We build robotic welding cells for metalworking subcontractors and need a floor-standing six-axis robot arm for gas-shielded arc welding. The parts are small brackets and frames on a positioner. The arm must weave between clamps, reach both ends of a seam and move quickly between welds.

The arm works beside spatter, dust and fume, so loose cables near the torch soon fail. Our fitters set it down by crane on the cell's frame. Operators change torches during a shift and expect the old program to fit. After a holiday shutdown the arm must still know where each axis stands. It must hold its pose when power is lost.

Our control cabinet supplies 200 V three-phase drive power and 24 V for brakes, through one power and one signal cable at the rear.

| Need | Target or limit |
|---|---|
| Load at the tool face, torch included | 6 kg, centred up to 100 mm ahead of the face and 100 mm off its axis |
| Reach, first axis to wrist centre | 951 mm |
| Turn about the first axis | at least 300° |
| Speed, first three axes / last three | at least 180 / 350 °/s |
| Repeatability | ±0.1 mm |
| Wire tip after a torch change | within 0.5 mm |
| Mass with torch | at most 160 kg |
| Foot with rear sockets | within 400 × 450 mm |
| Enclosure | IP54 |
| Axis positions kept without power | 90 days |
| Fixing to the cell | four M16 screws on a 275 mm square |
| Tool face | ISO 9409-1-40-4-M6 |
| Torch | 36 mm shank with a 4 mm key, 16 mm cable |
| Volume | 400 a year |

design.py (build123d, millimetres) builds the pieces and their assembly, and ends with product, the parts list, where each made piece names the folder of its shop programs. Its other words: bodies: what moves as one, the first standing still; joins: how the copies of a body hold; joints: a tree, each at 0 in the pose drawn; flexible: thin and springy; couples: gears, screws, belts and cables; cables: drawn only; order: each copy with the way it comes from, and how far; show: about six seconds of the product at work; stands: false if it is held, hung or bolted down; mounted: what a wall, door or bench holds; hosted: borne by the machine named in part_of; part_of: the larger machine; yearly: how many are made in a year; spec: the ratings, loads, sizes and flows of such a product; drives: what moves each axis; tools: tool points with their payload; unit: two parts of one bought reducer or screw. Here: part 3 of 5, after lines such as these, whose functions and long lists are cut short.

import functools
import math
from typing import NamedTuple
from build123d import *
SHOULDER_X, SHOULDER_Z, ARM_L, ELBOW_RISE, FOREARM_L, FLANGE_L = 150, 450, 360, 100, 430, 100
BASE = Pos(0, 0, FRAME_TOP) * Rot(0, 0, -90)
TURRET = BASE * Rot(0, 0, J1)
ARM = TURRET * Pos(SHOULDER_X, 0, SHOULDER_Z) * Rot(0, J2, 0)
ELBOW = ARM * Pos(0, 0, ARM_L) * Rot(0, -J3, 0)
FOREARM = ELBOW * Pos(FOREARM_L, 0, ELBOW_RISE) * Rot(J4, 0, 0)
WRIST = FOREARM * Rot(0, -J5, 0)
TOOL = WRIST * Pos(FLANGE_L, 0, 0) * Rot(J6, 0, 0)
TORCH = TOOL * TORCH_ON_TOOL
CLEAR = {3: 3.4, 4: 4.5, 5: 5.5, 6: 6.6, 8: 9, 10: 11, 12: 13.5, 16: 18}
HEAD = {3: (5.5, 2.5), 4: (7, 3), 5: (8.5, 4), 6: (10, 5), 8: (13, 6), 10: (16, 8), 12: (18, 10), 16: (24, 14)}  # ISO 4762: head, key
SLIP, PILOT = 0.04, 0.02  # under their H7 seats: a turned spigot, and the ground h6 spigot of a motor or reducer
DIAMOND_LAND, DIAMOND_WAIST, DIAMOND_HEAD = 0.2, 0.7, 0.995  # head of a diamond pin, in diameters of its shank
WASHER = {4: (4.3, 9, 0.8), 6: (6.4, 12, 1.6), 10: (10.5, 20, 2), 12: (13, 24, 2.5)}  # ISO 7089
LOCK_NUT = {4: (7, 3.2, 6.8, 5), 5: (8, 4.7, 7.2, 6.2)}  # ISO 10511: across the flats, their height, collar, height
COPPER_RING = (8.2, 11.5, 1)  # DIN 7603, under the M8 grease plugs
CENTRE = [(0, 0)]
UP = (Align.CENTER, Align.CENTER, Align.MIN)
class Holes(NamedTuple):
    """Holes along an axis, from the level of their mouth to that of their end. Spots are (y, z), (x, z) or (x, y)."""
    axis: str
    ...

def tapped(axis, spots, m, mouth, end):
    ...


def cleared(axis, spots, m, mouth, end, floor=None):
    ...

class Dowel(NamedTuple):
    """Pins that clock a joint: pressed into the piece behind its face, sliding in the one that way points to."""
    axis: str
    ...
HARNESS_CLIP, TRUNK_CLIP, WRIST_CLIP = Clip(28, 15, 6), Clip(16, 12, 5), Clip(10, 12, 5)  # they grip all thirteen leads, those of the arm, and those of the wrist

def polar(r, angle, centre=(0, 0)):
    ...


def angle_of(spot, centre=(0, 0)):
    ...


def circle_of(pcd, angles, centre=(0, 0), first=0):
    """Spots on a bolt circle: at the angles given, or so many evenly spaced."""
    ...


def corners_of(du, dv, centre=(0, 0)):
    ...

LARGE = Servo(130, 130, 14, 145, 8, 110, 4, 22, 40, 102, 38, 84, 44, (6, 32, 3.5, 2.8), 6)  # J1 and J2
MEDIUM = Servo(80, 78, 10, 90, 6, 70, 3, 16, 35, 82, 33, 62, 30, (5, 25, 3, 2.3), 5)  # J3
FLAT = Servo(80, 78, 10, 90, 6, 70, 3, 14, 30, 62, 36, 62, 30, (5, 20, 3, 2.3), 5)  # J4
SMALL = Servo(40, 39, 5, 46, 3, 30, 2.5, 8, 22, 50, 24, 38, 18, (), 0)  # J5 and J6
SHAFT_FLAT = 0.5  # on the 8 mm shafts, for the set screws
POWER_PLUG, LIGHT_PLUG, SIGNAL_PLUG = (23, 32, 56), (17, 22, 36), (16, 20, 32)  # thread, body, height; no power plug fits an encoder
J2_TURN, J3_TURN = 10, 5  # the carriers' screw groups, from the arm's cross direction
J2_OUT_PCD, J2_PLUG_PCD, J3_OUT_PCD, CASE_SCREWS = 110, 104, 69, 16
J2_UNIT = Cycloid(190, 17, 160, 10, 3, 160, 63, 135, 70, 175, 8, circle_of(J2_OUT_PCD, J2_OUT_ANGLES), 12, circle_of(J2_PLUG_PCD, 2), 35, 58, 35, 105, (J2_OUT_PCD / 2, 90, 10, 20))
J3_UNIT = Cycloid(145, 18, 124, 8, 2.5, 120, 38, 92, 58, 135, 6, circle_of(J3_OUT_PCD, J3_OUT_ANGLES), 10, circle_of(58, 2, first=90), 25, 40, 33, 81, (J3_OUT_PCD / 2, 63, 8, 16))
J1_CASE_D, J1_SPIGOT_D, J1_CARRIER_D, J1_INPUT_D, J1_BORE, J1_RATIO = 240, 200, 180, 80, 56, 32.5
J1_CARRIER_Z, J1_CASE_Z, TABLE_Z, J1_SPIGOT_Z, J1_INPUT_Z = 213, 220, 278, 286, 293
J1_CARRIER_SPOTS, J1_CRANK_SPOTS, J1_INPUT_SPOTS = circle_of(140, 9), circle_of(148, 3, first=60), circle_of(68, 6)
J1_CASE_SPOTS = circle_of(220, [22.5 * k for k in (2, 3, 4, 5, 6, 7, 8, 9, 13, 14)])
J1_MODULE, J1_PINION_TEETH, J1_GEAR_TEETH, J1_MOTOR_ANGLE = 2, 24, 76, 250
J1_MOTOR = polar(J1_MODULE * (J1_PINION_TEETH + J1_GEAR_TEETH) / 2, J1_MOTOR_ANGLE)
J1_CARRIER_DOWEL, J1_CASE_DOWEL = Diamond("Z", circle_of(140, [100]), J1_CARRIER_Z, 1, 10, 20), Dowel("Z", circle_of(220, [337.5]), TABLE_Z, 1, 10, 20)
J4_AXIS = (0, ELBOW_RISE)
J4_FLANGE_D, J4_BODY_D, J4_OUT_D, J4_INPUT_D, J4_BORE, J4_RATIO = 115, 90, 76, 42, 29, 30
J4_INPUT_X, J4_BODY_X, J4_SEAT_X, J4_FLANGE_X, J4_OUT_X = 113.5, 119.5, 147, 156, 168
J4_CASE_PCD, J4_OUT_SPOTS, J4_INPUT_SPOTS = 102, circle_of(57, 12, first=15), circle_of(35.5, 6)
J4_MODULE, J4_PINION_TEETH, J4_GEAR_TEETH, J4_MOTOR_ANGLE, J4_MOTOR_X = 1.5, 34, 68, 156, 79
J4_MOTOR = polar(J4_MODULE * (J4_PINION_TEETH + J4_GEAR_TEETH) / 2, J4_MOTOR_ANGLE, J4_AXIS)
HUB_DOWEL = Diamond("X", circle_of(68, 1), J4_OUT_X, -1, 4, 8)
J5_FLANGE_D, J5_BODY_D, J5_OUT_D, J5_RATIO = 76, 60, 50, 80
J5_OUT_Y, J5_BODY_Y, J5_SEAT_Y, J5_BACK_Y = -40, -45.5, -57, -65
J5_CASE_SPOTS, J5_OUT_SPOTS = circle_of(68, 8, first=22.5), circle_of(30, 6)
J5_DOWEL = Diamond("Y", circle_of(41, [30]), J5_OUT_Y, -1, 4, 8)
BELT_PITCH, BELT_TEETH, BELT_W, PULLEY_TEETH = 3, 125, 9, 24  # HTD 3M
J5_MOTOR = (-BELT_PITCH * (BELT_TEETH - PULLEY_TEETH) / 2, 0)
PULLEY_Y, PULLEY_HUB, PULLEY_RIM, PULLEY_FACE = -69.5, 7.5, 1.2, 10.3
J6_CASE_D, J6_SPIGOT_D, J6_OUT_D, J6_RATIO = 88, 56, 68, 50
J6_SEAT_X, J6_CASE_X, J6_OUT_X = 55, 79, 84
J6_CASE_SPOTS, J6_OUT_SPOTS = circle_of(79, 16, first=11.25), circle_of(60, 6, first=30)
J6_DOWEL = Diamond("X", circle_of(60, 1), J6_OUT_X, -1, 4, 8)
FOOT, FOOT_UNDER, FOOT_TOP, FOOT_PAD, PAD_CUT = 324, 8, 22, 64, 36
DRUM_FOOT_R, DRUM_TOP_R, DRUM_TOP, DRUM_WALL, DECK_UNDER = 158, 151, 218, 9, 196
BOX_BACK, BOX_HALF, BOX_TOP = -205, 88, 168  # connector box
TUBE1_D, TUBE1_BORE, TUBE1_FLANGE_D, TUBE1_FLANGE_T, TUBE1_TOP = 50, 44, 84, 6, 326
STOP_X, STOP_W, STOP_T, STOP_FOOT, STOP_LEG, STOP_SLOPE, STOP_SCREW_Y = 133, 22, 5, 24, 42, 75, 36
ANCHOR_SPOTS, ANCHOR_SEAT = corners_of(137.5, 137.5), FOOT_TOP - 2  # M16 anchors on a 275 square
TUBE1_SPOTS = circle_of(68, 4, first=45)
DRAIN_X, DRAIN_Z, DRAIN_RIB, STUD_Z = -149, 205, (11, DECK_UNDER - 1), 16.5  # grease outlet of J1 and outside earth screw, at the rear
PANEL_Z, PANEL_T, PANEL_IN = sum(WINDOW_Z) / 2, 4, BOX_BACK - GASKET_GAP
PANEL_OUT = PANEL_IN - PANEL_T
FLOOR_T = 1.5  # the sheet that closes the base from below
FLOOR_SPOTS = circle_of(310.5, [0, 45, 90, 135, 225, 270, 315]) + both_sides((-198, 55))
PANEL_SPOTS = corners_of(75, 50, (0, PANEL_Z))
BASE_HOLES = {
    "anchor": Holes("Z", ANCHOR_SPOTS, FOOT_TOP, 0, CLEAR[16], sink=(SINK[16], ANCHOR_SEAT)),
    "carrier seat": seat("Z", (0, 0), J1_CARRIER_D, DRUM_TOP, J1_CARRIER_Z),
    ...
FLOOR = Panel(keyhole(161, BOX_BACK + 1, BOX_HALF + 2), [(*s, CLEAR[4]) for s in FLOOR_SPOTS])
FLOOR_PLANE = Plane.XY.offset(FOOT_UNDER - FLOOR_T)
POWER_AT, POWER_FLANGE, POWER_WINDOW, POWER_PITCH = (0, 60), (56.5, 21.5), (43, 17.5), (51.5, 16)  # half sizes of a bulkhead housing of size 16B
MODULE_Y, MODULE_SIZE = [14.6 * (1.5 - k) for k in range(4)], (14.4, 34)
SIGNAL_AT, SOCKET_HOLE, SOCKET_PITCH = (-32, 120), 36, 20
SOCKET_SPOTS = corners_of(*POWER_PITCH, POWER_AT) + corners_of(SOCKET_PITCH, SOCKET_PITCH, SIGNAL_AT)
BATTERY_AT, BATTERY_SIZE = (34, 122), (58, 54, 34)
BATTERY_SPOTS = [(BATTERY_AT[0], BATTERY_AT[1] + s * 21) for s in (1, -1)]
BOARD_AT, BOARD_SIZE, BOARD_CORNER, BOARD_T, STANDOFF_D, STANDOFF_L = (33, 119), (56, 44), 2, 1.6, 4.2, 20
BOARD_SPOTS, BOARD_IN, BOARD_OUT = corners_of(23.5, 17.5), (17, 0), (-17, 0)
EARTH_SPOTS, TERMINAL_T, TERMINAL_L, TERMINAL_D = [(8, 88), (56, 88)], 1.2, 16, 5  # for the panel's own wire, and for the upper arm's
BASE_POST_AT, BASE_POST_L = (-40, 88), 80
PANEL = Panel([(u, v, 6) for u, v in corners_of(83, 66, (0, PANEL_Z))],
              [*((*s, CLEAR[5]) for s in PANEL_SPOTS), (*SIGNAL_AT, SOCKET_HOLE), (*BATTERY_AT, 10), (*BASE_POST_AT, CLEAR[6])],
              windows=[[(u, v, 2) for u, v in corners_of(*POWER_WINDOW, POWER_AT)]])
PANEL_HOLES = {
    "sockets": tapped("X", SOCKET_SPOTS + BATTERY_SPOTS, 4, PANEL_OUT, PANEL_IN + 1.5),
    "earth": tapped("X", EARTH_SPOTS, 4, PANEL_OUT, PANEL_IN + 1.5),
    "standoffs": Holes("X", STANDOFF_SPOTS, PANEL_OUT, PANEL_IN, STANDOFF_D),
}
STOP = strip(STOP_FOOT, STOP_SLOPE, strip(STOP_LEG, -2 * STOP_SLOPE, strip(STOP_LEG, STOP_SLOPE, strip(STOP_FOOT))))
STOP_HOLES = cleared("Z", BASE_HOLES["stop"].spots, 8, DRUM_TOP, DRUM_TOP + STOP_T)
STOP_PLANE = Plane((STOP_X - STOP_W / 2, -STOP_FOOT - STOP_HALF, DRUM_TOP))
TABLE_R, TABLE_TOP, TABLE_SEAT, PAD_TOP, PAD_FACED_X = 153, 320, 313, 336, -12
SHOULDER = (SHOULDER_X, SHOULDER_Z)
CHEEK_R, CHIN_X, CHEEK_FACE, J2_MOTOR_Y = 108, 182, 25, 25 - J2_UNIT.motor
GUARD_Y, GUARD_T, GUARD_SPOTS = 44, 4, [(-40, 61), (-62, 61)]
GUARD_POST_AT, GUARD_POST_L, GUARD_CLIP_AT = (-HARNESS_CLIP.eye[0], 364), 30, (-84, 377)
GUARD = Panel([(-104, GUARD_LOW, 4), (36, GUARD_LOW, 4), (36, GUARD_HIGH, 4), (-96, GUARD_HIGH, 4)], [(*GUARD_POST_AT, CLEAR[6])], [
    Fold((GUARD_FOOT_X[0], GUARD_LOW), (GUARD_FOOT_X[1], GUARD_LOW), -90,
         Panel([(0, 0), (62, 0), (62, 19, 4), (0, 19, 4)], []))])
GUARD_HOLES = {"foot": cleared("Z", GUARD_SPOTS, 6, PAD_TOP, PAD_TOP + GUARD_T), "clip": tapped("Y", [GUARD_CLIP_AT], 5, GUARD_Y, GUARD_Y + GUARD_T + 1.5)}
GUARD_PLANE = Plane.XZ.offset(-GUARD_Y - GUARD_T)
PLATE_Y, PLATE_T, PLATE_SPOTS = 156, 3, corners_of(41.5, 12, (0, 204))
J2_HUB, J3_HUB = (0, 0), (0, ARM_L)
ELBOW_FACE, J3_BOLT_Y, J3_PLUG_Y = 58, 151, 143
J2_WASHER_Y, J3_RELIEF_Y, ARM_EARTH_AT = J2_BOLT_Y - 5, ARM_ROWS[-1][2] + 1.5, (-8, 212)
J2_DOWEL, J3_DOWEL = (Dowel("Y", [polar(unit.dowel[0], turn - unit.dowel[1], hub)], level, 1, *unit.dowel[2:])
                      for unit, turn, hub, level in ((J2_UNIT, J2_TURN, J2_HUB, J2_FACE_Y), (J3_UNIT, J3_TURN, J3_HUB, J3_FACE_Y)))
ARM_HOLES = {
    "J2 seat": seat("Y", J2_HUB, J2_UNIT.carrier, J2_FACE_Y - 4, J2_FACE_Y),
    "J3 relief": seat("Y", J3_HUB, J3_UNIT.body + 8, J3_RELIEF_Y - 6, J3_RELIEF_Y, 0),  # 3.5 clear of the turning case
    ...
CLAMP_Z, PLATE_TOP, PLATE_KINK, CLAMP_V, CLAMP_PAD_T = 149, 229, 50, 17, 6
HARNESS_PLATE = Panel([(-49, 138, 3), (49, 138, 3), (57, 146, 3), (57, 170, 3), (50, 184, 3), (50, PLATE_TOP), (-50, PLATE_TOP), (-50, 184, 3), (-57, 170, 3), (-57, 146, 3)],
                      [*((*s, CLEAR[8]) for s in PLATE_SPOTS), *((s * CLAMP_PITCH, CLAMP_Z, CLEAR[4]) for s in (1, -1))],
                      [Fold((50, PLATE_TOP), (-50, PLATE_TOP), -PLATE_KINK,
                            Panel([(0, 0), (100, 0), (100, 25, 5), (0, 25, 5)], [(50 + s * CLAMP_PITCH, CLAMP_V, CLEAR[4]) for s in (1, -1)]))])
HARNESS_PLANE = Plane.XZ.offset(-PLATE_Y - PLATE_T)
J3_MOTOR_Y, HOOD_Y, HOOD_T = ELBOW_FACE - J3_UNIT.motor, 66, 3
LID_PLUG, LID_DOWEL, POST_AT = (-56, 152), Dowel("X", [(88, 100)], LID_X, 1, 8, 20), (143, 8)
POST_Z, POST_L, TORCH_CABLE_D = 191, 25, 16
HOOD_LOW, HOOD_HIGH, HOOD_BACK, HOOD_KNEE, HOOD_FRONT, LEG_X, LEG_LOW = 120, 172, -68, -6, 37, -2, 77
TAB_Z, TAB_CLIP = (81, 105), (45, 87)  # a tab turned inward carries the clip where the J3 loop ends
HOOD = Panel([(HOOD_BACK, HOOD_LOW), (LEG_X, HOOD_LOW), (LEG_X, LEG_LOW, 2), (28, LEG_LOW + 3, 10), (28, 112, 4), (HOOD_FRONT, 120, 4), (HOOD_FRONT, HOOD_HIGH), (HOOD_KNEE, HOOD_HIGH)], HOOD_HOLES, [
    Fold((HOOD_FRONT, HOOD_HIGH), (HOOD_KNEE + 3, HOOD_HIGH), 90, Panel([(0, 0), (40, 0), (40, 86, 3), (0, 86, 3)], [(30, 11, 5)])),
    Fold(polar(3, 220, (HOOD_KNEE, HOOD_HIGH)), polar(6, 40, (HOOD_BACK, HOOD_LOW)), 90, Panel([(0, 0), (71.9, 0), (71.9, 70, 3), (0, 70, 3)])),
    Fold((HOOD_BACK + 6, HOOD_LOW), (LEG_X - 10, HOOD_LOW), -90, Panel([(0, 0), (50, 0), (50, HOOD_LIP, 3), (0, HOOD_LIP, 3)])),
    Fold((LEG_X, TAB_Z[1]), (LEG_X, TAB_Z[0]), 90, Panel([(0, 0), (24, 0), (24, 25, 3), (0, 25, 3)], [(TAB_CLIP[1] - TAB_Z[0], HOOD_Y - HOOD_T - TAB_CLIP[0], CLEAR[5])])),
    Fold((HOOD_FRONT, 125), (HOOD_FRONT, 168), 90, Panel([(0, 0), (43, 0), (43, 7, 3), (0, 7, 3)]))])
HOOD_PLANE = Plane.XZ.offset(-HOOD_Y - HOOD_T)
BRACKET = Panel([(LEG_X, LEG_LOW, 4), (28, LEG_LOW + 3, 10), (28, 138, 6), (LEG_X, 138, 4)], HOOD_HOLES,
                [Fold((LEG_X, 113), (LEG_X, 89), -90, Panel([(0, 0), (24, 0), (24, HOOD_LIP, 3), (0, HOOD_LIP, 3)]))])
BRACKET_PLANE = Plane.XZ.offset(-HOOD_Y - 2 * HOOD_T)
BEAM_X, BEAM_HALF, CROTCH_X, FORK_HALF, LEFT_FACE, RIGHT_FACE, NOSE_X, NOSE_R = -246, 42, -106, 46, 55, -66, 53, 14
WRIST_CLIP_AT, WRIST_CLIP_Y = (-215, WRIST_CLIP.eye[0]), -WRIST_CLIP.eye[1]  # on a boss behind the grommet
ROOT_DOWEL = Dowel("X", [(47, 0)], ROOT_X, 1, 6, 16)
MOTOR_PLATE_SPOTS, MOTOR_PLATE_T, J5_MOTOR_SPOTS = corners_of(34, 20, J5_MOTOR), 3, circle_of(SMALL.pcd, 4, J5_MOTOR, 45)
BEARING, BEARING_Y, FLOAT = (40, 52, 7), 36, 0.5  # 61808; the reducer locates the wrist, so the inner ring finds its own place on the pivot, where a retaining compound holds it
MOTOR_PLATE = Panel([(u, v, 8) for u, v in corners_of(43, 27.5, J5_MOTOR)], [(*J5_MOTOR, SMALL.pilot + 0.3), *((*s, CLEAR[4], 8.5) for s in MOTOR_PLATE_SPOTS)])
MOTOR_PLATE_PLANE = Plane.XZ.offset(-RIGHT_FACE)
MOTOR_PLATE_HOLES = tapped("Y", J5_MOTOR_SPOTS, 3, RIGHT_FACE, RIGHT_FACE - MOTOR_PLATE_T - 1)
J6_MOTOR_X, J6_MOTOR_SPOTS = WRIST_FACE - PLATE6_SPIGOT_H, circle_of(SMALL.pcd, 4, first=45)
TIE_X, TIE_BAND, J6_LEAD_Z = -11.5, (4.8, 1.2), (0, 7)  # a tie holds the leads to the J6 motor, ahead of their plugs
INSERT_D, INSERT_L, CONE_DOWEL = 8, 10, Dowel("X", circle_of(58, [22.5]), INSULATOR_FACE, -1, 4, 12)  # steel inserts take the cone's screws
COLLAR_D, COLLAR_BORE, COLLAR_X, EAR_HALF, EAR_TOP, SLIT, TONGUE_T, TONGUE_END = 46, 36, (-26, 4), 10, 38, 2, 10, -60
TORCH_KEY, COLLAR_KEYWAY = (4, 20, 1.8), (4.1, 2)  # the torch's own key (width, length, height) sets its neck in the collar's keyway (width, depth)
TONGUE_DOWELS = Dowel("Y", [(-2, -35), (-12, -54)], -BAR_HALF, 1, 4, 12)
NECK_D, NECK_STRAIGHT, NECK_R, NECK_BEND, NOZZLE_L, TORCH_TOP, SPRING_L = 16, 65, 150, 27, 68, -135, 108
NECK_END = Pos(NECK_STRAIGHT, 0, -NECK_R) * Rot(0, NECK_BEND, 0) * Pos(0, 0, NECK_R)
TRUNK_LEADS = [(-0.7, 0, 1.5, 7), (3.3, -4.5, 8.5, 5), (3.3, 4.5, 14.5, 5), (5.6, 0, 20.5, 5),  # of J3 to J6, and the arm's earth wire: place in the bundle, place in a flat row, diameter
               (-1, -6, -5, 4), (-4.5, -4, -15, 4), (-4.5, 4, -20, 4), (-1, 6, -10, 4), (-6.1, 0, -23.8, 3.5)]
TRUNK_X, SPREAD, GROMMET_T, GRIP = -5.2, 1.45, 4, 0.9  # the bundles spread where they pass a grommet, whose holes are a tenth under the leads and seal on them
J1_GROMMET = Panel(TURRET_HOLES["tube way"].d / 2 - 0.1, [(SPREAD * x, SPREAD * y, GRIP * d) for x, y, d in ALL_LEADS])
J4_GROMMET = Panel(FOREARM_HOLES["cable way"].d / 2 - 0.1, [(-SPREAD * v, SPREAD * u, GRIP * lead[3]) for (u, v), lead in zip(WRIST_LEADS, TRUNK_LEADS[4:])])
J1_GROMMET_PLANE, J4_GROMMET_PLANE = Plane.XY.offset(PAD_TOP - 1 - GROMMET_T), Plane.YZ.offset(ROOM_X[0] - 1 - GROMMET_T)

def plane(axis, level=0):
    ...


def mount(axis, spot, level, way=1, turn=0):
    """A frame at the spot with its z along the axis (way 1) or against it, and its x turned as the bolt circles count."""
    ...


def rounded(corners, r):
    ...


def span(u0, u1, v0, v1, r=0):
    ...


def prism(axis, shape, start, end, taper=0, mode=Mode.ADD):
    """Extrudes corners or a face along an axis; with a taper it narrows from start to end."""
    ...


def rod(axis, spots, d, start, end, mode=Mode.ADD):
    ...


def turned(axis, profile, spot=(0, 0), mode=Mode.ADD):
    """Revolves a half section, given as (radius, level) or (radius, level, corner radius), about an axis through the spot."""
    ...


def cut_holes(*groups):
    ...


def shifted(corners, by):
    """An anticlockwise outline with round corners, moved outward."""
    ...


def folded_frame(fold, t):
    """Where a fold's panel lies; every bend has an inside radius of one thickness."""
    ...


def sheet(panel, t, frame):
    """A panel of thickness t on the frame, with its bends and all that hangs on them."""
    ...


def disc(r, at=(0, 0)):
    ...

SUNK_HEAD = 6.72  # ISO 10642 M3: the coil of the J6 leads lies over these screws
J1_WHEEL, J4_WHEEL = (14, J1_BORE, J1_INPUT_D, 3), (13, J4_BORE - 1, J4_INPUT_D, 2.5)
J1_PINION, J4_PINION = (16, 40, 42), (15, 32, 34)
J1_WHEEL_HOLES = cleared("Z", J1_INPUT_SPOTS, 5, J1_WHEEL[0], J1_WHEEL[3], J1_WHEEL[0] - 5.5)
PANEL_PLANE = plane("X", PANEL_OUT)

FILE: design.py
def make_j1_stop():
    with BuildPart() as stop:
        sheet(STOP, STOP_T, STOP_PLANE.location)
        cut_holes(STOP_HOLES)
    return stop.part


def make_connector_panel():
    with BuildPart() as panel:
        sheet(PANEL, PANEL_T, PANEL_PLANE.location)
        cut_holes(*PANEL_HOLES.values())
    return panel.part


def make_base_floor():
    with BuildPart() as floor:
        sheet(FLOOR, FLOOR_T, FLOOR_PLANE.location)
    return floor.part


def make_j1_grommet():  # a knife slits it from the rim to each hole to let the leads in; the slits are left out
    with BuildPart() as grommet:
        sheet(J1_GROMMET, GROMMET_T, J1_GROMMET_PLANE.location)
    return grommet.part


def make_j4_grommet():  # slit like the J1 grommet
    with BuildPart() as grommet:
        sheet(J4_GROMMET, GROMMET_T, J4_GROMMET_PLANE.location)
    return grommet.part


def make_cable_guard():
    with BuildPart() as guard:
        sheet(GUARD, GUARD_T, GUARD_PLANE.location)
        cut_holes(*GUARD_HOLES.values())
    return guard.part


def make_harness_plate():
    with BuildPart() as plate:
        sheet(HARNESS_PLATE, PLATE_T, HARNESS_PLANE.location)
    return plate.part


def make_elbow_hood():
    with BuildPart() as hood:
        sheet(HOOD, HOOD_T, HOOD_PLANE.location)
    return hood.part


def make_harness_bracket():
    with BuildPart() as bracket:
        sheet(BRACKET, HOOD_T, BRACKET_PLANE.location)
    return bracket.part


def make_j5_motor_plate():
    with BuildPart() as plate:
        sheet(MOTOR_PLATE, MOTOR_PLATE_T, MOTOR_PLATE_PLANE.location)
        cut_holes(MOTOR_PLATE_HOLES)
    return plate.part


def make_battery_board():
    with BuildPart() as board:
        prism("Z", rounded(corners_of(BOARD_SIZE[0] / 2, BOARD_SIZE[1] / 2), BOARD_CORNER), 0, BOARD_T)
        rod("Z", BOARD_SPOTS, 3.2, 0, BOARD_T, Mode.SUBTRACT)
    return board.part


# ================================================================ bought pieces
def hex_socket(key, top, depth):
    with BuildSketch() as hexagon:
        RegularPolygon(key / 2, 6, major_radius=False)
    prism("Z", hexagon.face(), top, top - depth, mode=Mode.SUBTRACT)


def shank(m, length):
    tip = min(0.6, 0.12 * m)
    return [(0, -length), (m / 2 - tip, -length), (m / 2, tip - length), (m / 2, 0)]


def screw_size(size):
    return [int(n) for n in size.split()[0][1:].split("x")]


@functools.cache
def make_screw(size):
    """ISO 4762 socket cap screw, ISO 10642 if it is sunk, or ISO 7380 with a button head."""
    m, length = screw_size(size)
    r = HEAD[m][0] / 2
    with BuildPart() as screw:
        if size.endswith("sunk"):
            turned("Z", [*shank(m, length)[:-1], (m / 2, (m - SUNK_HEAD) / 2), (SUNK_HEAD / 2, 0), (0, 0)])
            hex_socket(2, 0, 1.1)
        elif size.endswith("button"):
            turned("Z", [*shank(m, length), (0.875 * m, 0), (0.875 * m, 0.1 * m), (0.7 * m, 0.4 * m, m), (0.4 * m, 0.55 * m), (0, 0.55 * m)])
            hex_socket(4, 0.55 * m, 2.1)
        else:
            turned("Z", [*shank(m, length), (r, 0), (r, 0.9 * m), (0.9 * r, m), (0, m)])
            hex_socket(HEAD[m][1], m, 0.55 * m)
    return screw.part


@functools.cache
def make_set_screw(m, length):
    """ISO 4026."""
    with BuildPart() as screw:
        turned("Z", [*shank(m, length), (0, 0)])
        hex_socket(m / 2, 0, 0.4 * m)
    return screw.part


@functools.cache
def make_dowel(d, length):
    """ISO 2338."""
    with BuildPart() as pin:
        rod("Z", CENTRE, d, 0, length)
        chamfer(pin.edges().filter_by(GeomType.CIRCLE), d / 10)
    return pin.part


@functools.cache
def make_diamond_pin(d, length):
    """A round shank, and a head that is relieved along x, so that it bears on two lands only."""
    shank_l, land, waist = length / 2 + 1, DIAMOND_LAND * d / 2, DIAMOND_WAIST * d / 2
    r, lead = DIAMOND_HEAD * d / 2, d / 10
    with BuildPart() as pin:
        turned("Z", [(0, 0), (d / 2 - lead, 0), (d / 2, lead), (d / 2, shank_l), (r, shank_l), (r, length - 2 * lead), (r - lead, length), (0, length)])
        for s in (1, -1):
            prism("Z", [(s * waist, 0), (s * land, r), (s * d, r), (s * d, -r), (s * land, -r)], shank_l, length, mode=Mode.SUBTRACT)
    return pin.part


@functools.cache
def make_washer(sizes):
    with BuildPart() as washer:
        turned("Z", span(sizes[0] / 2, sizes[1] / 2, 0, sizes[2]))
    return washer.part


def make_lock_nut(m):
    across, flats, collar, high = LOCK_NUT[m]
    with BuildPart() as nut:
        hexagon(across, 0, flats)
        rod("Z", CENTRE, collar, flats, high)
        rod("Z", CENTRE, m, 0, high, Mode.SUBTRACT)
    return nut.part


@functools.cache
def make_insert():
    with BuildPart() as insert:
        turned("Z", [(2.5, 0), (2.5, -INSERT_L), *shank(INSERT_D, INSERT_L)[1:]])
    return insert.part


@functools.cache
def make_earth_terminal():
    with BuildPart() as terminal:
        prism("Z", [(-4, -4, 3.9), (4, -4, 3.9), (4, 4, 3), (2, 6), (2, TERMINAL_L - 2), (-2, TERMINAL_L - 2), (-2, 6), (-4, 4, 3)], 0, TERMINAL_T)
        rod("Y", [(0, TERMINAL_D / 2 + 0.2)], TERMINAL_D, TERMINAL_L - 9, TERMINAL_L)
        rod("Z", CENTRE, WASHER[4][0], 0, TERMINAL_T, Mode.SUBTRACT)
    return terminal.part


def octagon(servo):
    a, b = servo.side / 2, servo.across / math.sqrt(2) - servo.side / 2
    return rounded([(a, -b), (a, b), (b, a), (-b, a), (-a, b), (-a, -b), (-b, -a), (b, -a)], servo.side / 30)


def sockets(servo):
    """Power and encoder socket: plug, distance from the axis, level."""
    proud = 6 if servo is SMALL else 2
    return [(POWER_PLUG if servo is LARGE else LIGHT_PLUG, servo.side / 2 + proud, -servo.stator_l - servo.brake_l / 2),
            (SIGNAL_PLUG, servo.cap / 2 + proud, -servo.stator_l - servo.brake_l - 0.58 * servo.cap_l)]

def socket_boss(servo, plug, reach, level):
    if servo is SMALL:  # the socket and its small keyed plug are drawn as one block
        prism("X", span(-5, 5, level - 5, level + 5, 2), servo.cap / 2 - 3, reach)
    else:
        prism("X", span(-plug[1] / 2, plug[1] / 2, level - plug[1] / 2, level + plug[1] / 2, 3), reach - 8, reach)
        rod("X", [(0, level)], plug[0], reach, reach + 10)


@functools.cache
def make_servo_stator(servo):
    with BuildPart() as stator:
        prism("Z", rounded(corners_of(servo.side / 2, servo.side / 2), servo.side / 7.5), 0, -servo.flange)
        prism("Z", octagon(servo), -servo.flange, -servo.stator_l)
        rod("Z", CENTRE, servo.pilot - PILOT, 0, servo.pilot_h)
        rod("Z", CENTRE, servo.side / 2 + 1, -servo.flange - 4, 8 - servo.stator_l, Mode.SUBTRACT)  # air gap
        rod("Z", CENTRE, servo.shaft + 0.08, servo.pilot_h, -servo.stator_l, Mode.SUBTRACT)
        rod("Z", CENTRE, servo.shoulder[0] + 0.08, servo.pilot_h, -servo.flange - 4, Mode.SUBTRACT)
        cut_holes(cleared("Z", circle_of(servo.pcd, 4, first=45), servo.screw, 0, -servo.flange))
    return stator.part


@functools.cache
def make_servo_brake(servo):
    top, end = -servo.stator_l, -servo.stator_l - servo.brake_l
    with BuildPart() as brake:
        prism("Z", octagon(servo), top, end)
        chamfer(brake.faces().sort_by(Axis.Z)[-1].edges(), 0.6)
        socket_boss(servo, *sockets(servo)[0])
        rod("Z", CENTRE, 0.6 * servo.side + 2, top - 4.5, top - 9.5, Mode.SUBTRACT)  # room of the friction disc
        rod("Z", CENTRE, servo.shaft + 1, top, end, Mode.SUBTRACT)
    return brake.part


@functools.cache
def make_servo_encoder(servo):
    top = -servo.stator_l - servo.brake_l
    with BuildPart() as cap:
        prism("Z", octagon(servo), top, top - servo.cap_l / 7)
        turned("Z", [(0, top), (servo.cap / 2, top), (servo.cap / 2, top - servo.cap_l, servo.cap_l / 6), (0, top - servo.cap_l)])
        socket_boss(servo, *sockets(servo)[1])
        rod("Z", CENTRE, 0.7 * servo.cap, top, top - 12, Mode.SUBTRACT)
    return cap.part


def key_level(servo):
    return servo.shaft_l - 2 - servo.key[1] / 2


def shaft_flat(start, end):
    prism("Z", span(SMALL.shaft / 2 - SHAFT_FLAT, SMALL.shaft, -5, 5), start, end, mode=Mode.SUBTRACT)


def shaft_end_hole(servo):
    return tapped("Z", CENTRE, servo.end_screw, servo.shaft_l, servo.shaft_l - 15)


@functools.cache
def make_servo_rotor(servo):
    brake, encoder = -servo.stator_l, -servo.stator_l - servo.brake_l
    with BuildPart() as rotor:
        turned("Z", [(0, encoder - 8), (servo.shaft / 2 - 0.01, encoder - 8), (servo.shaft / 2 - 0.01, servo.shaft_l - 0.5), (servo.shaft / 2 - 0.5, servo.shaft_l), (0, servo.shaft_l)])
        rod("Z", CENTRE, *servo.shoulder, -servo.flange - 4.1)
        rod("Z", CENTRE, servo.side / 2, -servo.flange - 4.1, 8.1 + brake)  # magnets
        rod("Z", CENTRE, 0.6 * servo.side, brake - 5, brake - 9)  # friction disc
        rod("Z", CENTRE, 0.6 * servo.cap, encoder - 6, encoder - 8)  # code disc
        if servo.key:
            with BuildSketch(Plane.YZ.offset(servo.shaft / 2 - servo.key[2])):
                with Locations((0, key_level(servo))):
                    SlotOverall(servo.key[1], servo.key[0], rotation=90)
            extrude(amount=servo.shaft, mode=Mode.SUBTRACT)
            cut_holes(shaft_end_hole(servo))
        else:
            shaft_flat(servo.shoulder[1], servo.shaft_l)
    return rotor.part


@functools.cache
def make_key(sizes):
    """DIN 6885 A."""
    with BuildPart() as key:
        with BuildSketch():
            SlotOverall(sizes[1], sizes[0])
        extrude(amount=sizes[0])
    return key.part


@functools.cache
def make_plug(plug):
    """Keyed angle plug with a coupling nut; the cable leaves along x."""
    thread, d, high = plug
    with BuildPart() as shell:
        turned("Z", [(0, 0), (d / 2, 0), (d / 2, 0.35 * high), (0.43 * d, 0.35 * high), (0.43 * d, high, d / 5), (0, high)])
        turned("X", [(0, 0), (0.36 * d, 0), (0.36 * d, 0.6 * d), (0.42 * d, 0.6 * d), (0.42 * d, 0.9 * d), (0.3 * d, d), (0, d)], (0, high - d / 2))
        rod("Z", CENTRE, thread, 0, 10.5, Mode.SUBTRACT)
    return shell.part


def spigot_with_groove(d, seat_level, way, high, cord):
    """The outline of a spigot from its root to its end, with a groove that squeezes the O-ring by a fifth."""
    r, mid, half = d / 2 - PILOT / 2, seat_level + way * high / 2, way * 0.68 * cord
    return [(r, seat_level), (r, mid - half), (d / 2 - 0.8 * cord, mid - half), (d / 2 - 0.8 * cord, mid + half), (r, mid + half), (r, seat_level + way * (high - 0.5)), (r - 0.5, seat_level + way * high)]


@functools.cache
def make_o_ring(bore, cord):
    with BuildPart() as ring:
        Torus((bore + cord) / 2, cord / 2)
    return ring.part


def make_cycloid_case(unit):
    r, step = unit.carrier / 2 + 0.05, unit.carrier / 2 + 5.05
    with BuildPart() as case:
        turned("Z", [(unit.body / 2 - 1, unit.body_h), (unit.body / 2, unit.body_h - 1), (unit.body / 2, unit.flange_h), (unit.flange / 2 - 1, unit.flange_h), (unit.flange / 2, unit.flange_h - 1), (unit.flange / 2, 0),
                     *spigot_with_groove(unit.spigot, 0, -1, unit.spigot_h, unit.cord), (r, -unit.spigot_h), (r, 1.95), (step, 1.95), (step, unit.body_h - 7.95), (r, unit.body_h - 7.95), (r, unit.body_h)])
        cut_holes(cleared("Z", circle_of(unit.pcd, CASE_SCREWS), unit.screw, 0, unit.flange_h))
    return case.part


def carrier_holes(unit):
    return tapped("Z", unit.out_spots, unit.out_screw, unit.face, unit.face - 2 * unit.out_screw)


def make_cycloid_carrier(unit):
    r, step, bore, back = unit.carrier / 2 - PILOT / 2, unit.carrier / 2 + 5, unit.shank / 2 + 1, 2 - unit.spigot_h
    with BuildPart() as carrier:
        turned("Z", [(bore, back), (r, back), (r, 2), (step, 2), (step, unit.body_h - 8), (r, unit.body_h - 8), (r, unit.face - 1), (r - 1, unit.face), (4, unit.face), (4, unit.tip + 8), (bore, unit.tip + 8)])
        cut_holes(carrier_holes(unit), Holes("Z", unit.cranks, back, unit.face, 14), Dowel("Z", [polar(*unit.dowel[:2])], unit.face, 1, *unit.dowel[2:]).tight)
    return carrier.part


def make_input_gear(unit, servo):
    back, floor, r = servo.pilot_h + 2 - unit.motor, servo.shaft_l - unit.motor, unit.shank / 2
    with BuildPart() as gear:
        turned("Z", [(servo.shaft / 2, back), (r, back), (r, floor + 8), (0.72 * r, floor + 16), (0.72 * r, unit.tip), (CLEAR[servo.end_screw] / 2, unit.tip), (CLEAR[servo.end_screw] / 2, floor), (servo.shaft / 2, floor)])
        prism("Z", span(0, servo.shaft / 2 + servo.key[3], -servo.key[0] / 2, servo.key[0] / 2), back, floor, mode=Mode.SUBTRACT)
    return gear.part


J1_CASE_HOLES = tapped("Z", J1_CASE_SPOTS, 10, TABLE_Z, TABLE_Z - 19)
J1_CARRIER_HOLES = tapped("Z", J1_CARRIER_SPOTS, 10, J1_CARRIER_Z, J1_CARRIER_Z + 22)
J1_INPUT_HOLES = tapped("Z", J1_INPUT_SPOTS, 5, J1_INPUT_Z, J1_INPUT_Z - 9)


def make_j1_case():
    r, out = J1_CARRIER_D / 2 + 0.05, J1_CASE_D / 2
    with BuildPart() as case:
        turned("Z", [(r, J1_CASE_Z), (out - 1, J1_CASE_Z), (out, J1_CASE_Z + 1), (out, TABLE_Z - 11), (out - 1, TABLE_Z - 10), (out, TABLE_Z - 9), (out, TABLE_Z),
                     *spigot_with_groove(J1_SPIGOT_D, TABLE_Z, 1, J1_SPIGOT_Z - TABLE_Z, 3), (J1_INPUT_D / 2 + 0.05, J1_SPIGOT_Z), (J1_INPUT_D / 2 + 0.05, 270.05), (r + 8, 270.05), (r + 8, 229.95), (r, 229.95)])
        turned("Z", span(65, 83, 270, 273), mode=Mode.SUBTRACT)  # the grease's way past the discs and cranks
        cut_holes(J1_CASE_HOLES, J1_CASE_DOWEL.tight, Holes("Z", J1_CRANK_SPOTS, J1_SPIGOT_Z, 270, 14))
    return case.part


def make_j1_carrier():
    r, bore = J1_CARRIER_D / 2 - PILOT / 2, J1_BORE / 2 + 6
    with BuildPart() as carrier:
        turned("Z", [(bore, J1_CARRIER_Z), (r - 1, J1_CARRIER_Z), (r, J1_CARRIER_Z + 1), (r, 230), (r + 8, 230), (r + 8, 270), (bore, 270)])
        cut_holes(J1_CARRIER_HOLES, J1_CARRIER_DOWEL.sliding, Holes("Z", J1_CRANK_SPOTS, J1_CARRIER_Z, 270, 14))
    return carrier.part


def make_j1_input():
    b, r = J1_BORE / 2, J1_INPUT_D / 2 - PILOT / 2
    with BuildPart() as shaft:
        turned("Z", [(b, J1_CASE_Z), (b + 5.9, J1_CASE_Z), (b + 5.9, 270.1), (r, 270.1), (r, J1_INPUT_Z), (b, J1_INPUT_Z)])
        cut_holes(J1_INPUT_HOLES)
    return shaft.part


J4_OUT_HOLES, J4_INPUT_HOLES = tapped("X", J4_OUT_SPOTS, 4, J4_OUT_X, J4_OUT_X - 8), tapped("X", J4_INPUT_SPOTS, 3, J4_INPUT_X, J4_INPUT_X + 7)


def make_j4_case():
    r, f, o, s = J4_BODY_D / 2 - PILOT / 2, J4_FLANGE_D / 2, J4_OUT_D / 2 + 0.05, J4_INPUT_D / 2 + 0.05
    with BuildPart() as case:
        turned("X", [(s, J4_BODY_X), (r - 1, J4_BODY_X), (r, J4_BODY_X + 1), (r, J4_SEAT_X), (f, J4_SEAT_X), (f, J4_FLANGE_X), (r, J4_FLANGE_X), (r, J4_OUT_X - 3), (o, J4_OUT_X - 3), (o, J4_SEAT_X + 2), (s, J4_SEAT_X + 2)])
        cut_holes(cleared("X", circle_of(J4_CASE_PCD, 12), 4, J4_SEAT_X, J4_FLANGE_X))
    return case.part


def make_j4_output():
    r, b = J4_OUT_D / 2 - SLIP / 2, J4_BORE / 2 + 3.1
    with BuildPart() as output:
        turned("X", [(b, J4_SEAT_X + 2.1), (r, J4_SEAT_X + 2.1), (r, J4_OUT_X - 0.5), (r - 0.5, J4_OUT_X), (b, J4_OUT_X)])
        cut_holes(J4_OUT_HOLES, HUB_DOWEL.sliding)
    return output.part


def make_j4_input():
    b, r = J4_BORE / 2, J4_INPUT_D / 2 - PILOT / 2
    with BuildPart() as shaft:
        turned("X", [(b, J4_INPUT_X), (r, J4_INPUT_X), (r, J4_SEAT_X + 1.9), (b + 3, J4_SEAT_X + 1.9), (b + 3, J4_OUT_X - 1), (b, J4_OUT_X - 1)])
        cut_holes(J4_INPUT_HOLES)
    return shaft.part


J5_OUT_HOLES, J5_SCREW_Y = tapped("Y", J5_OUT_SPOTS, 4, J5_OUT_Y, J5_OUT_Y - 9.5), J5_BACK_Y + 3.2
PULLEY_L = PULLEY_HUB + 2 * PULLEY_RIM + PULLEY_FACE


def make_j5_case():
    r, f, o, s = J5_BODY_D / 2 - PILOT / 2, J5_FLANGE_D / 2, J5_OUT_D / 2 + 0.05, SMALL.shoulder[0] / 2 + 0.04
    with BuildPart() as case:
        turned("Y", [(o, J5_BODY_Y), (r - 0.5, J5_BODY_Y), (r, J5_BODY_Y - 0.5), (r, J5_SEAT_Y), (f, J5_SEAT_Y), (f, J5_BACK_Y), (s, J5_BACK_Y), (s, J5_BACK_Y + 3), (20.1, J5_BACK_Y + 3), (20.1, J5_OUT_Y - 13.1), (o, J5_OUT_Y - 13.1)])
        cut_holes(cleared("Y", J5_CASE_SPOTS, 3, J5_BACK_Y, J5_SEAT_Y, J5_SCREW_Y))
    return case.part


def make_j5_output():
    r = J5_OUT_D / 2 - PILOT / 2
    with BuildPart() as output:
        turned("Y", [(0, J5_OUT_Y), (r - 0.5, J5_OUT_Y), (r, J5_OUT_Y - 0.5), (r, J5_OUT_Y - 13), (0, J5_OUT_Y - 13)])
        cut_holes(J5_OUT_HOLES, J5_DOWEL.sliding)
    return output.part


def make_j5_input():
    """Stands on the pulley's hub end, like the pulley."""
    with BuildPart() as shaft:
        rod("Z", CENTRE, SMALL.shaft - 0.02, 0, PULLEY_L)
        rod("Z", CENTRE, SMALL.shoulder[0], PULLEY_Y - J5_BACK_Y - 3.1, 0)
        rod("Z", CENTRE, 40, PULLEY_Y - J5_BACK_Y - 3.1, PULLEY_Y - J5_OUT_Y + 13.2)
        shaft_flat(0, PULLEY_L)
    return shaft.part


J6_OUT_HOLES = tapped("X", J6_OUT_SPOTS, 4, J6_OUT_X, J6_OUT_X - 10.5)
CAM_X, CAM_W, CAM_D, CAM_HUB_D = J6_SEAT_X + 5, 8, 42, 18.8
CAM_HUB_L = CAM_X - J6_MOTOR_X - SMALL.shoulder[1]  # the hub stops on the shaft's shoulder, which sets the generator's depth in the cup
CAM_SCREW = CAM_HUB_L - 2.6
CAM_HOLES = [tapped(axis, [(0, CAM_SCREW)], 4, CAM_HUB_D / 2, SMALL.shaft / 2 - 1) for axis in "XY"]


def make_j6_case():
    r, s, o = J6_CASE_D / 2, J6_SPIGOT_D / 2 - PILOT / 2, J6_OUT_D / 2 + 0.05
    with BuildPart() as case:
        turned("X", [(22.6, J6_SEAT_X - 3), (s, J6_SEAT_X - 3), (s, J6_SEAT_X), (r, J6_SEAT_X), (r, J6_CASE_X - 0.5), (r - 0.5, J6_CASE_X), (o, J6_CASE_X), (o, J6_OUT_X - 15.1), (22.6, J6_OUT_X - 15.1)])
        cut_holes(cleared("X", J6_CASE_SPOTS, 3, J6_CASE_X, J6_SEAT_X))
    return case.part


def make_j6_output():
    r, cup = J6_OUT_D / 2 - SLIP / 2, CAM_D / 2 + 0.1
    with BuildPart() as output:
        turned("X", [(0, J6_OUT_X), (r - 0.5, J6_OUT_X), (r, J6_OUT_X - 0.5), (r, J6_OUT_X - 15), (22.5, J6_OUT_X - 15), (22.5, CAM_X), (cup, CAM_X), (cup, J6_OUT_X - 14), (0, J6_OUT_X - 14)])
        cut_holes(J6_OUT_HOLES, J6_DOWEL.sliding)
    return output.part


def make_j6_wave_generator():
    with BuildPart() as cam:
        rod("Z", CENTRE, CAM_HUB_D, 0, CAM_HUB_L)
        rod("Z", CENTRE, CAM_D, CAM_HUB_L, CAM_HUB_L + CAM_W)
        cut_holes(Holes("Z", CENTRE, 0, CAM_HUB_L + CAM_W, SMALL.shaft), *(h._replace(tap=False) for h in CAM_HOLES))
    return cam.part


PULLEY_HOLE = tapped("X", [(0, PULLEY_HUB / 2)], 4, 8, SMALL.shaft / 2 - 1)
PULLEY_R = BELT_PITCH * PULLEY_TEETH / (2 * math.pi)


@functools.cache
def make_pulley():
    tip = PULLEY_R - 0.38
    with BuildPart() as pulley:
        rod("Z", CENTRE, 16, 0, PULLEY_HUB)
        for z in (PULLEY_HUB, PULLEY_L - PULLEY_RIM):
            rod("Z", CENTRE, 26, z, z + PULLEY_RIM)
        with BuildSketch(Plane.XY.offset(PULLEY_HUB + PULLEY_RIM)):
            Circle(tip)
            with PolarLocations(tip - 0.3, PULLEY_TEETH):
                Circle(1, mode=Mode.SUBTRACT)
        extrude(amount=PULLEY_FACE)
        cut_holes(Holes("Z", CENTRE, 0, PULLEY_L, SMALL.shaft), PULLEY_HOLE._replace(tap=False))
    return pulley.part


def make_belt():
    run, half_turn = -J5_MOTOR[0], math.pi * PULLEY_R

    def on_loop(s, h):
        """The point s along the loop from the top of the motor's pulley, h outside the pitch line."""
        back, s = divmod(s % (2 * (run + half_turn)), run + half_turn)
        x, y = (s, PULLEY_R + h) if s < run else polar(PULLEY_R + h, 90 - math.degrees((s - run) / PULLEY_R), (run, 0))
        return (run - x, -y) if back else (x, y)

    tooth = [(-0.95, -0.4), (-0.5, -1.45), (0.5, -1.45), (0.95, -0.4)]
    with BuildPart() as belt:
        with BuildSketch(Plane.XY.offset(-BELT_W / 2)):
            with Locations((run / 2, 0)):
                SlotCenterToCenter(run, 2 * (PULLEY_R + 0.8))
            Polygon(*[on_loop((k + 0.5) * BELT_PITCH + u, h) for k in range(BELT_TEETH) for u, h in tooth][::-1], align=None, mode=Mode.SUBTRACT)
        extrude(amount=BELT_W)
    return belt.part


@functools.cache
def make_lip_seal(sizes):
    """Type A: the air side lies on z = 0."""
    d, od, w = sizes
    r, h = d / 2, (od - d) / 2
    ring = [(0.93, 0), (1, 0.1), (1, 0.9), (0.93, 1), (0.76, 1), (0.72, 0.95), (0.72, 0.28)]
    lip = [(0.3, 0.28), (0.25, 0.42), (0.36, 0.6), (0.36, 0.88), (0.23, 0.95), (0, 0.72), (0.205, 0.28), (0.22, 0)]
    with BuildPart() as seal:
        turned("Z", [*((r + a * h, b * w) for a, b in ring), *((r + a * w, b * w) for a, b in lip)])
    return seal.part


def make_bearing_ring(outer):
    bore, od, width = BEARING
    mid = (bore + od) / 4
    with BuildPart() as ring:
        turned("Z", span(mid + 0.03, od / 2, 0, width, 0.3) if outer else span(bore / 2, mid - 0.03, 0, width, 0.3))
    return ring.part


def hexagon(across, start, end):
    prism("Z", [polar(across / math.sqrt(3), 60 * k) for k in range(6)], start, end)


@functools.cache
def make_grease_nipple():
    """DIN 71412 A, M6."""
    with BuildPart() as nipple:
        hexagon(7, 0, 3)
        turned("Z", [*shank(6, 5), (2.2, 3), (2.2, 5.5), (3.25, 7, 0.8), (2, 10), (0, 10)])
    return nipple.part


POST_HOLE = tapped("Z", CENTRE, 6, POST_L, POST_L - 12)


def make_clip_post():
    with BuildPart() as post:
        hexagon(10, 0, POST_L)
        turned("Z", [*shank(6, 8), (0, 0)])
        cut_holes(POST_HOLE)
    return post.part


def post_holes(length):
    return tapped("Z", CENTRE, 6, 0, 11.5), tapped("Z", CENTRE, 6, length, length - 11.5)


def make_clamp_post(length):
    with BuildPart() as post:
        hexagon(10, 0, length)
        cut_holes(*post_holes(length))
    return post.part


@functools.cache
def make_clip(sizes):
    half = sizes.w / 2
    with BuildPart() as clip:
        rod("X", [sizes.eye], sizes.d + 2 * sizes.t, -half, half)
        prism("Z", [(-half, -half, half - 2), (half, -half, half - 2), (half, sizes.eye[0] - 1), (-half, sizes.eye[0] - 1)], 0, sizes.t)
        cut_holes(Holes("X", [sizes.eye], -half, half, sizes.d), cleared("Z", CENTRE, sizes.screw, 0, sizes.t))
    return clip.part


def make_cable_tie():
    (width, t), flank, lead = TIE_BAND, SMALL.side / 2, TRUNK_LEADS[6][3]
    inside = [(flank + lead + 0.3, z + s * lead / 2, 1.3) for z, s in zip(J6_LEAD_Z, (-1, 1))] + octagon(SMALL)[2:] + octagon(SMALL)[:1]
    with BuildPart() as tie:
        prism("X", shifted(inside, t), TIE_X - width / 2, TIE_X + width / 2)
        prism("X", span(-4, 4, flank, flank + 5.5, 1), TIE_X - width / 2 - 1.5, TIE_X + width / 2 + 1.5)  # head
        prism("X", inside, TIE_X - width, TIE_X + width, mode=Mode.SUBTRACT)
    return tie.part


SOCKET_T, SOCKET_DEPTH = 4, 18


def make_power_socket():  # its locking levers and flange gasket are not drawn
    (half, high), (wide, tall) = POWER_WINDOW, MODULE_SIZE
    with BuildPart() as socket:
        prism("Z", rounded(corners_of(*POWER_FLANGE), 4), 0, SOCKET_T)
        prism("Z", rounded(corners_of(half + 3.5, POWER_FLANGE[1]), 5), SOCKET_T, 27)
        prism("Z", rounded(corners_of(half, high + 0.5), 3), 12, 27, mode=Mode.SUBTRACT)
        prism("Z", rounded(corners_of(half - 1, high - 0.3), 2), 0, -8)  # frame, with the earth screws at its ends
        for y, contacts in zip(MODULE_Y, (3, 3, 6, 6)):
            prism("Z", span(y - wide / 2, y + wide / 2, -tall / 2, tall / 2, 1), -SOCKET_DEPTH, -8)
            rod("Z", [(y + s * 3, 27 * ((k + 0.5) / contacts - 0.5)) for s in (1, -1) for k in range(contacts)], 7.5 / contacts, 12, 22)
        cut_holes(cleared("Z", corners_of(*POWER_PITCH), 4, 0, SOCKET_T))
    return socket.part


def make_signal_socket():  # 24 of its 37 pins are drawn, and its flange gasket is not
    with BuildPart() as socket:
        prism("Z", rounded(corners_of(25.5, 25.5), 5), 0, SOCKET_T)
        turned("Z", [(0, -SOCKET_DEPTH), (SOCKET_HOLE / 2 - 0.3, -SOCKET_DEPTH), (SOCKET_HOLE / 2 - 0.3, 0), (21, 0), (21, 22), (18, 22), (18, 10), (0, 10)])
        prism("Z", span(15.5, 19, -1.5, 1.5), 10, 21)  # key
        rod("Z", circle_of(25, 15, first=12) + circle_of(12, 8) + CENTRE, 1.6, 10, 18)
        cut_holes(cleared("Z", corners_of(SOCKET_PITCH, SOCKET_PITCH), 4, 0, SOCKET_T))
    return socket.part


def make_battery_box():
    (w, h, deep), ears = BATTERY_SIZE, [(u - BATTERY_AT[0], v - BATTERY_AT[1]) for u, v in BATTERY_SPOTS]
    with BuildPart() as box:
        prism("X", rounded(corners_of(w / 2, h / 2), 5), 0, -SOCKET_T)
        prism("X", rounded(corners_of(w / 2, 16), 5), 0, 4 - deep)
        prism("X", rounded(corners_of(w / 2 + 1, 17), 6), 4 - deep, -deep - 2)  # lid
        cut_holes(cleared("X", ears, 4, 0, -SOCKET_T))
    return box.part


@functools.cache
def make_standoff():
    with BuildPart() as standoff:
        turned("Z", span(1.5, STANDOFF_D / 2, 0, STANDOFF_L))
    return standoff.part


def make_torch_body():
    r, top = COLLAR_BORE / 2, TORCH_TOP
    with BuildPart() as body:
        turned("X", [(NECK_D / 2, COLLAR_X[1]), (r, COLLAR_X[1]), (r, COLLAR_X[0]), (20, COLLAR_X[0]), (20, -56), (21.5, -58), (21.5, -70), (20, -72), (16, -72), (16, top + 16), (19.5, top + 16), (19.5, top + 3), (17, top), (NECK_D / 2, top)])
        prism("X", span(0.02 - TORCH_KEY[0] / 2, TORCH_KEY[0] / 2 - 0.02, -r - TORCH_KEY[2], 1 - r), COLLAR_X[0], COLLAR_X[0] + TORCH_KEY[1])  # key
    return body.part


def make_torch_grip():
    with BuildPart() as grip:
        turned("X", span(16, 18.5, TORCH_TOP + 16, -72))
    return grip.part


def make_torch_neck():  # its liner and gas passage are left solid
    with BuildPart() as neck:
        rod("X", CENTRE, NECK_D, TORCH_TOP + 10, NECK_STRAIGHT)
        revolve(plane("X", NECK_STRAIGHT) * disc(NECK_D / 2), Axis((NECK_STRAIGHT, 0, -NECK_R), (0, 1, 0)), NECK_BEND)
        with Locations(NECK_END * Rot(0, 90, 0)):
            Cylinder(11, 10, align=UP)  # nozzle seat
    return neck.part


def make_torch_nozzle():
    with BuildPart() as nozzle:
        turned("X", [(0, 10), (10, 10), (10, NOZZLE_L - 20), (7.5, NOZZLE_L), (6.5, NOZZLE_L), (6.5, NOZZLE_L - 25), (3, NOZZLE_L - 25), (3, NOZZLE_L - 2), (0.6, NOZZLE_L - 2), (0.6, NOZZLE_L + 12), (0, NOZZLE_L + 12)])
    return nozzle.part


def make_torch_spring():  # the coils are drawn as rings
    coils = 18
    with BuildPart() as spring:
        turned("X", [(NECK_D / 2, TORCH_TOP), *(p for k in range(coils) for x in [TORCH_TOP - k * SPRING_L / coils] for p in ((9, x), (9, x - 1), (11.5, x - 1.5, 1.4), (11.5, x - 5.5, 1.4))),
                     (9, TORCH_TOP - SPRING_L), (NECK_D / 2, TORCH_TOP - SPRING_L)])
    return spring.part


# ================================================================ places
J1_DRIVE = TURRET * mount("Z", J1_MOTOR, PAD_TOP, -1, J1_MOTOR_ANGLE - 180)
J2_DRIVE = TURRET * mount("Y", SHOULDER, J2_MOTOR_Y, 1, -90)
J3_DRIVE = ELBOW * mount("Y", (0, 0), J3_MOTOR_Y, 1, 180)
J4_DRIVE = ELBOW * mount("X", J4_MOTOR, J4_MOTOR_X, 1, -90)
J5_DRIVE = FOREARM * mount("Y", J5_MOTOR, RIGHT_FACE, -1, 180)
J6_DRIVE = WRIST * mount("X", (0, 0), J6_MOTOR_X, 1)
J1_MESH, J4_MESH, J5_MESH = J1_MOTOR_ANGLE + 180 + 180 / J1_PINION_TEETH, J4_MOTOR_ANGLE + 180 + 180 / J4_PINION_TEETH, 90 + 180 / PULLEY_TEETH
J1_ROTOR = TURRET * mount("Z", J1_MOTOR, PAD_TOP, -1, J1_MESH)
J4_ROTOR = ELBOW * mount("X", J4_MOTOR, J4_MOTOR_X, 1, J4_MESH)
J5_ROTOR = FOREARM * mount("Y", J5_MOTOR, RIGHT_FACE, -1, J5_MESH)
J1_PINION_AT = TURRET * mount("Z", J1_MOTOR, PAD_TOP - LARGE.shoulder[1] - J1_PINION[2], 1, J1_MESH)
J4_PINION_AT = ELBOW * mount("X", J4_MOTOR, J4_MOTOR_X + FLAT.shoulder[1] + J4_PINION[2], -1, J4_MESH)
J1_INPUT = TURRET * Rot(0, 0, J1_MOTOR_ANGLE)
J1_WHEEL_AT = J1_INPUT * Pos(0, 0, J1_INPUT_Z - J1_WHEEL[3])
J4_CASE = ELBOW * Pos(0, *J4_AXIS)
J4_INPUT = J4_CASE * Rot(J4_MOTOR_ANGLE, 0, 0)
J4_WHEEL_AT = J4_CASE * mount("X", (0, 0), J4_INPUT_X + J4_WHEEL[3], -1, J4_MOTOR_ANGLE)
J4_OUTPUT = FOREARM * Pos(-FOREARM_L, 0, 0)
J2_CASE, J3_CASE = TURRET * mount("Y", SHOULDER, CHEEK_FACE), ELBOW * mount("Y", (0, 0), ELBOW_FACE)
J2_CARRIER, J3_CARRIER = ARM * mount("Y", J2_HUB, CHEEK_FACE, 1, J2_TURN), ARM * mount("Y", J3_HUB, ELBOW_FACE, 1, J3_TURN)
J2_GEAR_AT, J3_GEAR_AT = J2_DRIVE * Pos(0, 0, J2_UNIT.motor), J3_DRIVE * Pos(0, 0, J3_UNIT.motor)
PULLEYS = [FOREARM * mount("Y", J5_MOTOR, PULLEY_Y, -1, J5_MESH), FOREARM * mount("Y", (0, 0), PULLEY_Y, -1, 90)]
BELT_AT = FOREARM * mount("Y", J5_MOTOR, PULLEY_Y - PULLEY_HUB - PULLEY_RIM - PULLEY_FACE / 2, -1)
CAM_AT = J6_DRIVE * Pos(0, 0, SMALL.shoulder[1])
BEARING_AT = mount("Y", (0, 0), BEARING_Y)
CLIP_ON = ELBOW * Pos(*POST_AT, POST_Z + POST_L)
BASE_CLIP_ON = BASE * mount("X", BASE_POST_AT, PANEL_IN + BASE_POST_L, 1, 180)
MOUTH_CLIP_ON, GUARD_CLIP_ON = TURRET * mount("Y", GUARD_POST_AT, GUARD_Y - GUARD_POST_L, -1, -90), TURRET * mount("Y", GUARD_CLIP_AT, GUARD_Y, -1)
ELBOW_CLIP_ON, WRIST_CLIP_ON = ELBOW * mount("X", TAB_CLIP, LEG_X - 2 * HOOD_T, -1, 180), FOREARM * mount("Y", WRIST_CLIP_AT, WRIST_CLIP_Y)
EARTHS_ON = [*(BASE * mount("X", s, PANEL_IN, 1, 90) for s in EARTH_SPOTS), ARM * mount("Y", ARM_EARTH_AT, ARM_HOLES["earth"].mouth)]
BOARD_ON = BASE * mount("X", BOARD_AT, PANEL_OUT + STANDOFF_L)
KINK = HARNESS_PLANE.location * folded_frame(HARNESS_PLATE.folds[0], PLATE_T)
CLAMPS = [ARM * Pos(0, PLATE_Y, CLAMP_Z) * Rot(0, 0, 180), ARM * KINK * Pos(50, CLAMP_V, PLATE_T) * Rot(90, 0, 0)]


def key_place(rotor, servo):
    return rotor * Location(Plane((servo.shaft / 2 - servo.key[2], 0, key_level(servo)), x_dir=(0, 0, 1), z_dir=(1, 0, 0)))


def plug_place(drive, servo, which, turn):
    plug, reach, level = sockets(servo)[which]
    return drive * mount("X", (0, level), reach, 1, turn)


def radial(frame, level, tip, length):
    """A set screw along x whose tip lies at that radius."""
    return frame * mount("X", (0, level), tip + length)


POWER_PLUGS = [plug_place(J1_DRIVE, LARGE, 0, 90), plug_place(J2_DRIVE, LARGE, 0, 0)]
LIGHT_PLUGS = [plug_place(J3_DRIVE, MEDIUM, 0, 0), plug_place(J4_DRIVE, FLAT, 0, -130)]
SIGNAL_PLUGS = [plug_place(J1_DRIVE, LARGE, 1, 180), plug_place(J2_DRIVE, LARGE, 1, 0), plug_place(J3_DRIVE, MEDIUM, 1, 0), plug_place(J4_DRIVE, FLAT, 1, -90)]

DOWELS = {  # pins, their body and frame, and the copy that they are pressed into
    "J1 carrier": (J1_CARRIER_DOWEL, "base", BASE, "Base-1"),
    "J1 case": (J1_CASE_DOWEL, "turret", TURRET, "J1 reducer case-1"),
    "J2": (J2_DOWEL, "upper arm", ARM, "J2 reducer carrier-1"),
    "J3": (J3_DOWEL, "upper arm", ARM, "J3 reducer carrier-1"),
    "hub": (HUB_DOWEL, "forearm", J4_OUTPUT, "J4 hub-1"),  # a sleeve on the ram sets its height
    "root": (ROOT_DOWEL, "forearm", FOREARM, "J4 hub-1"),
    "J5": (J5_DOWEL, "wrist", WRIST, "Wrist housing-1"),
    "J6": (J6_DOWEL, "flange", TOOL * Pos(-FLANGE_L, 0, 0), "Tool flange-1"),  # likewise set by a sleeve
    "cone": (CONE_DOWEL, "flange", TOOL, "Torch cone-1"),
    "tongue": (TONGUE_DOWELS, "flange", TORCH, "Torch clamp-1"),
}


def pin_places(pins, frame):
    return [frame * mount(pins.axis, s, pins.tight.end, pins.way, angle_of(s)) for s in pins.spots]


def pressed(name, make=make_dowel):
    return [place * make(pins.d, pins.length) for pins, _, frame, _ in DOWELS.values() if pins.name == name for place in pin_places(pins, frame)]


def dowel_names(group):
    piece, first = DOWELS[group][0].name, 1
    for name, (pins, *_) in DOWELS.items():
        if name == group:
            return [f"{piece}-{first + k}" for k in range(len(pins.spots))]
        first += len(pins.spots) * (pins.name == piece)


def screws(size, body, frame, axis, spots, level, way):
    """Screws whose heads bear at that level and look along way."""
    return size, body, [frame * mount(axis, s, level, way) for s in spots]


# Cap screws are of grade 12.9, the others 10.9, and all are set in threadlocker. In solid steel and iron they take their full torque. The J2 and J3 carrier screws stand on hardened washers, at 58 and 40 kN
# (190 MPa on the arm); other screws in aluminium take the torque of grade 8.8, and those of the insulator 4 N m (M6) and 2.5 N m (M5).
# Screws in sheet or stand-offs, and those on a clip or copper ring, take the torque of grade 4.6; those of the battery box and the board 0.4 N m.
# The reducers' mounting faces, the J1 tube's flange, the wrist plate and the heads of screws that go through to a sealed room are laid in flange sealant.
SCREWS = {
    "anchors": screws("M16x40", "base", BASE, "Z", ANCHOR_SPOTS, ANCHOR_SEAT, 1),
    "J1 carrier": screws("M10x35", "base", BASE, "Z", J1_CARRIER_SPOTS, DECK_UNDER, -1),

    "J1 tube": screws("M5x16", "base", BASE, "Z", TUBE1_SPOTS, DECK_UNDER - TUBE1_FLANGE_T, -1),
    "stop": screws("M8x16", "base", BASE, "Z", BASE_HOLES["stop"].spots, DRUM_TOP + STOP_T, 1),
    "panel": screws("M5x12", "base", BASE, "X", PANEL_SPOTS, PANEL_OUT, -1),
    "sockets": screws("M4x8", "base", BASE, "X", SOCKET_SPOTS + BATTERY_SPOTS, PANEL_OUT - SOCKET_T, -1),
    "earth": screws("M4x6", "base", BASE, "X", EARTH_SPOTS, PANEL_IN + TERMINAL_T + WASHER[4][2], 1),
    "outside earth": screws("M6x8", "base", BASE, "X", BASE_HOLES["earth"].spots, BOX_BACK - WASHER[6][2], -1),
    "drain": screws("M8x12", "base", BASE, "X", BASE_HOLES["drain plug"].spots, DRAIN_X - COPPER_RING[2], -1),
    "base post": screws("M6x12", "base", BASE, "X", [BASE_POST_AT], PANEL_OUT, -1),
    "base clip": screws("M6x12", "base", BASE_CLIP_ON, "Z", CENTRE, HARNESS_CLIP.t, 1),
    "floor": screws("M4x8", "base", BASE, "Z", FLOOR_SPOTS, FOOT_UNDER - FLOOR_T, -1),
    "board": screws("M3x8", "base", BOARD_ON, "Z", BOARD_SPOTS, BOARD_T, 1),
    "J1 gear": screws("M5x12", "J1 input", J1_WHEEL_AT, "Z", J1_INPUT_SPOTS, J1_WHEEL_HOLES.sink[1], 1),
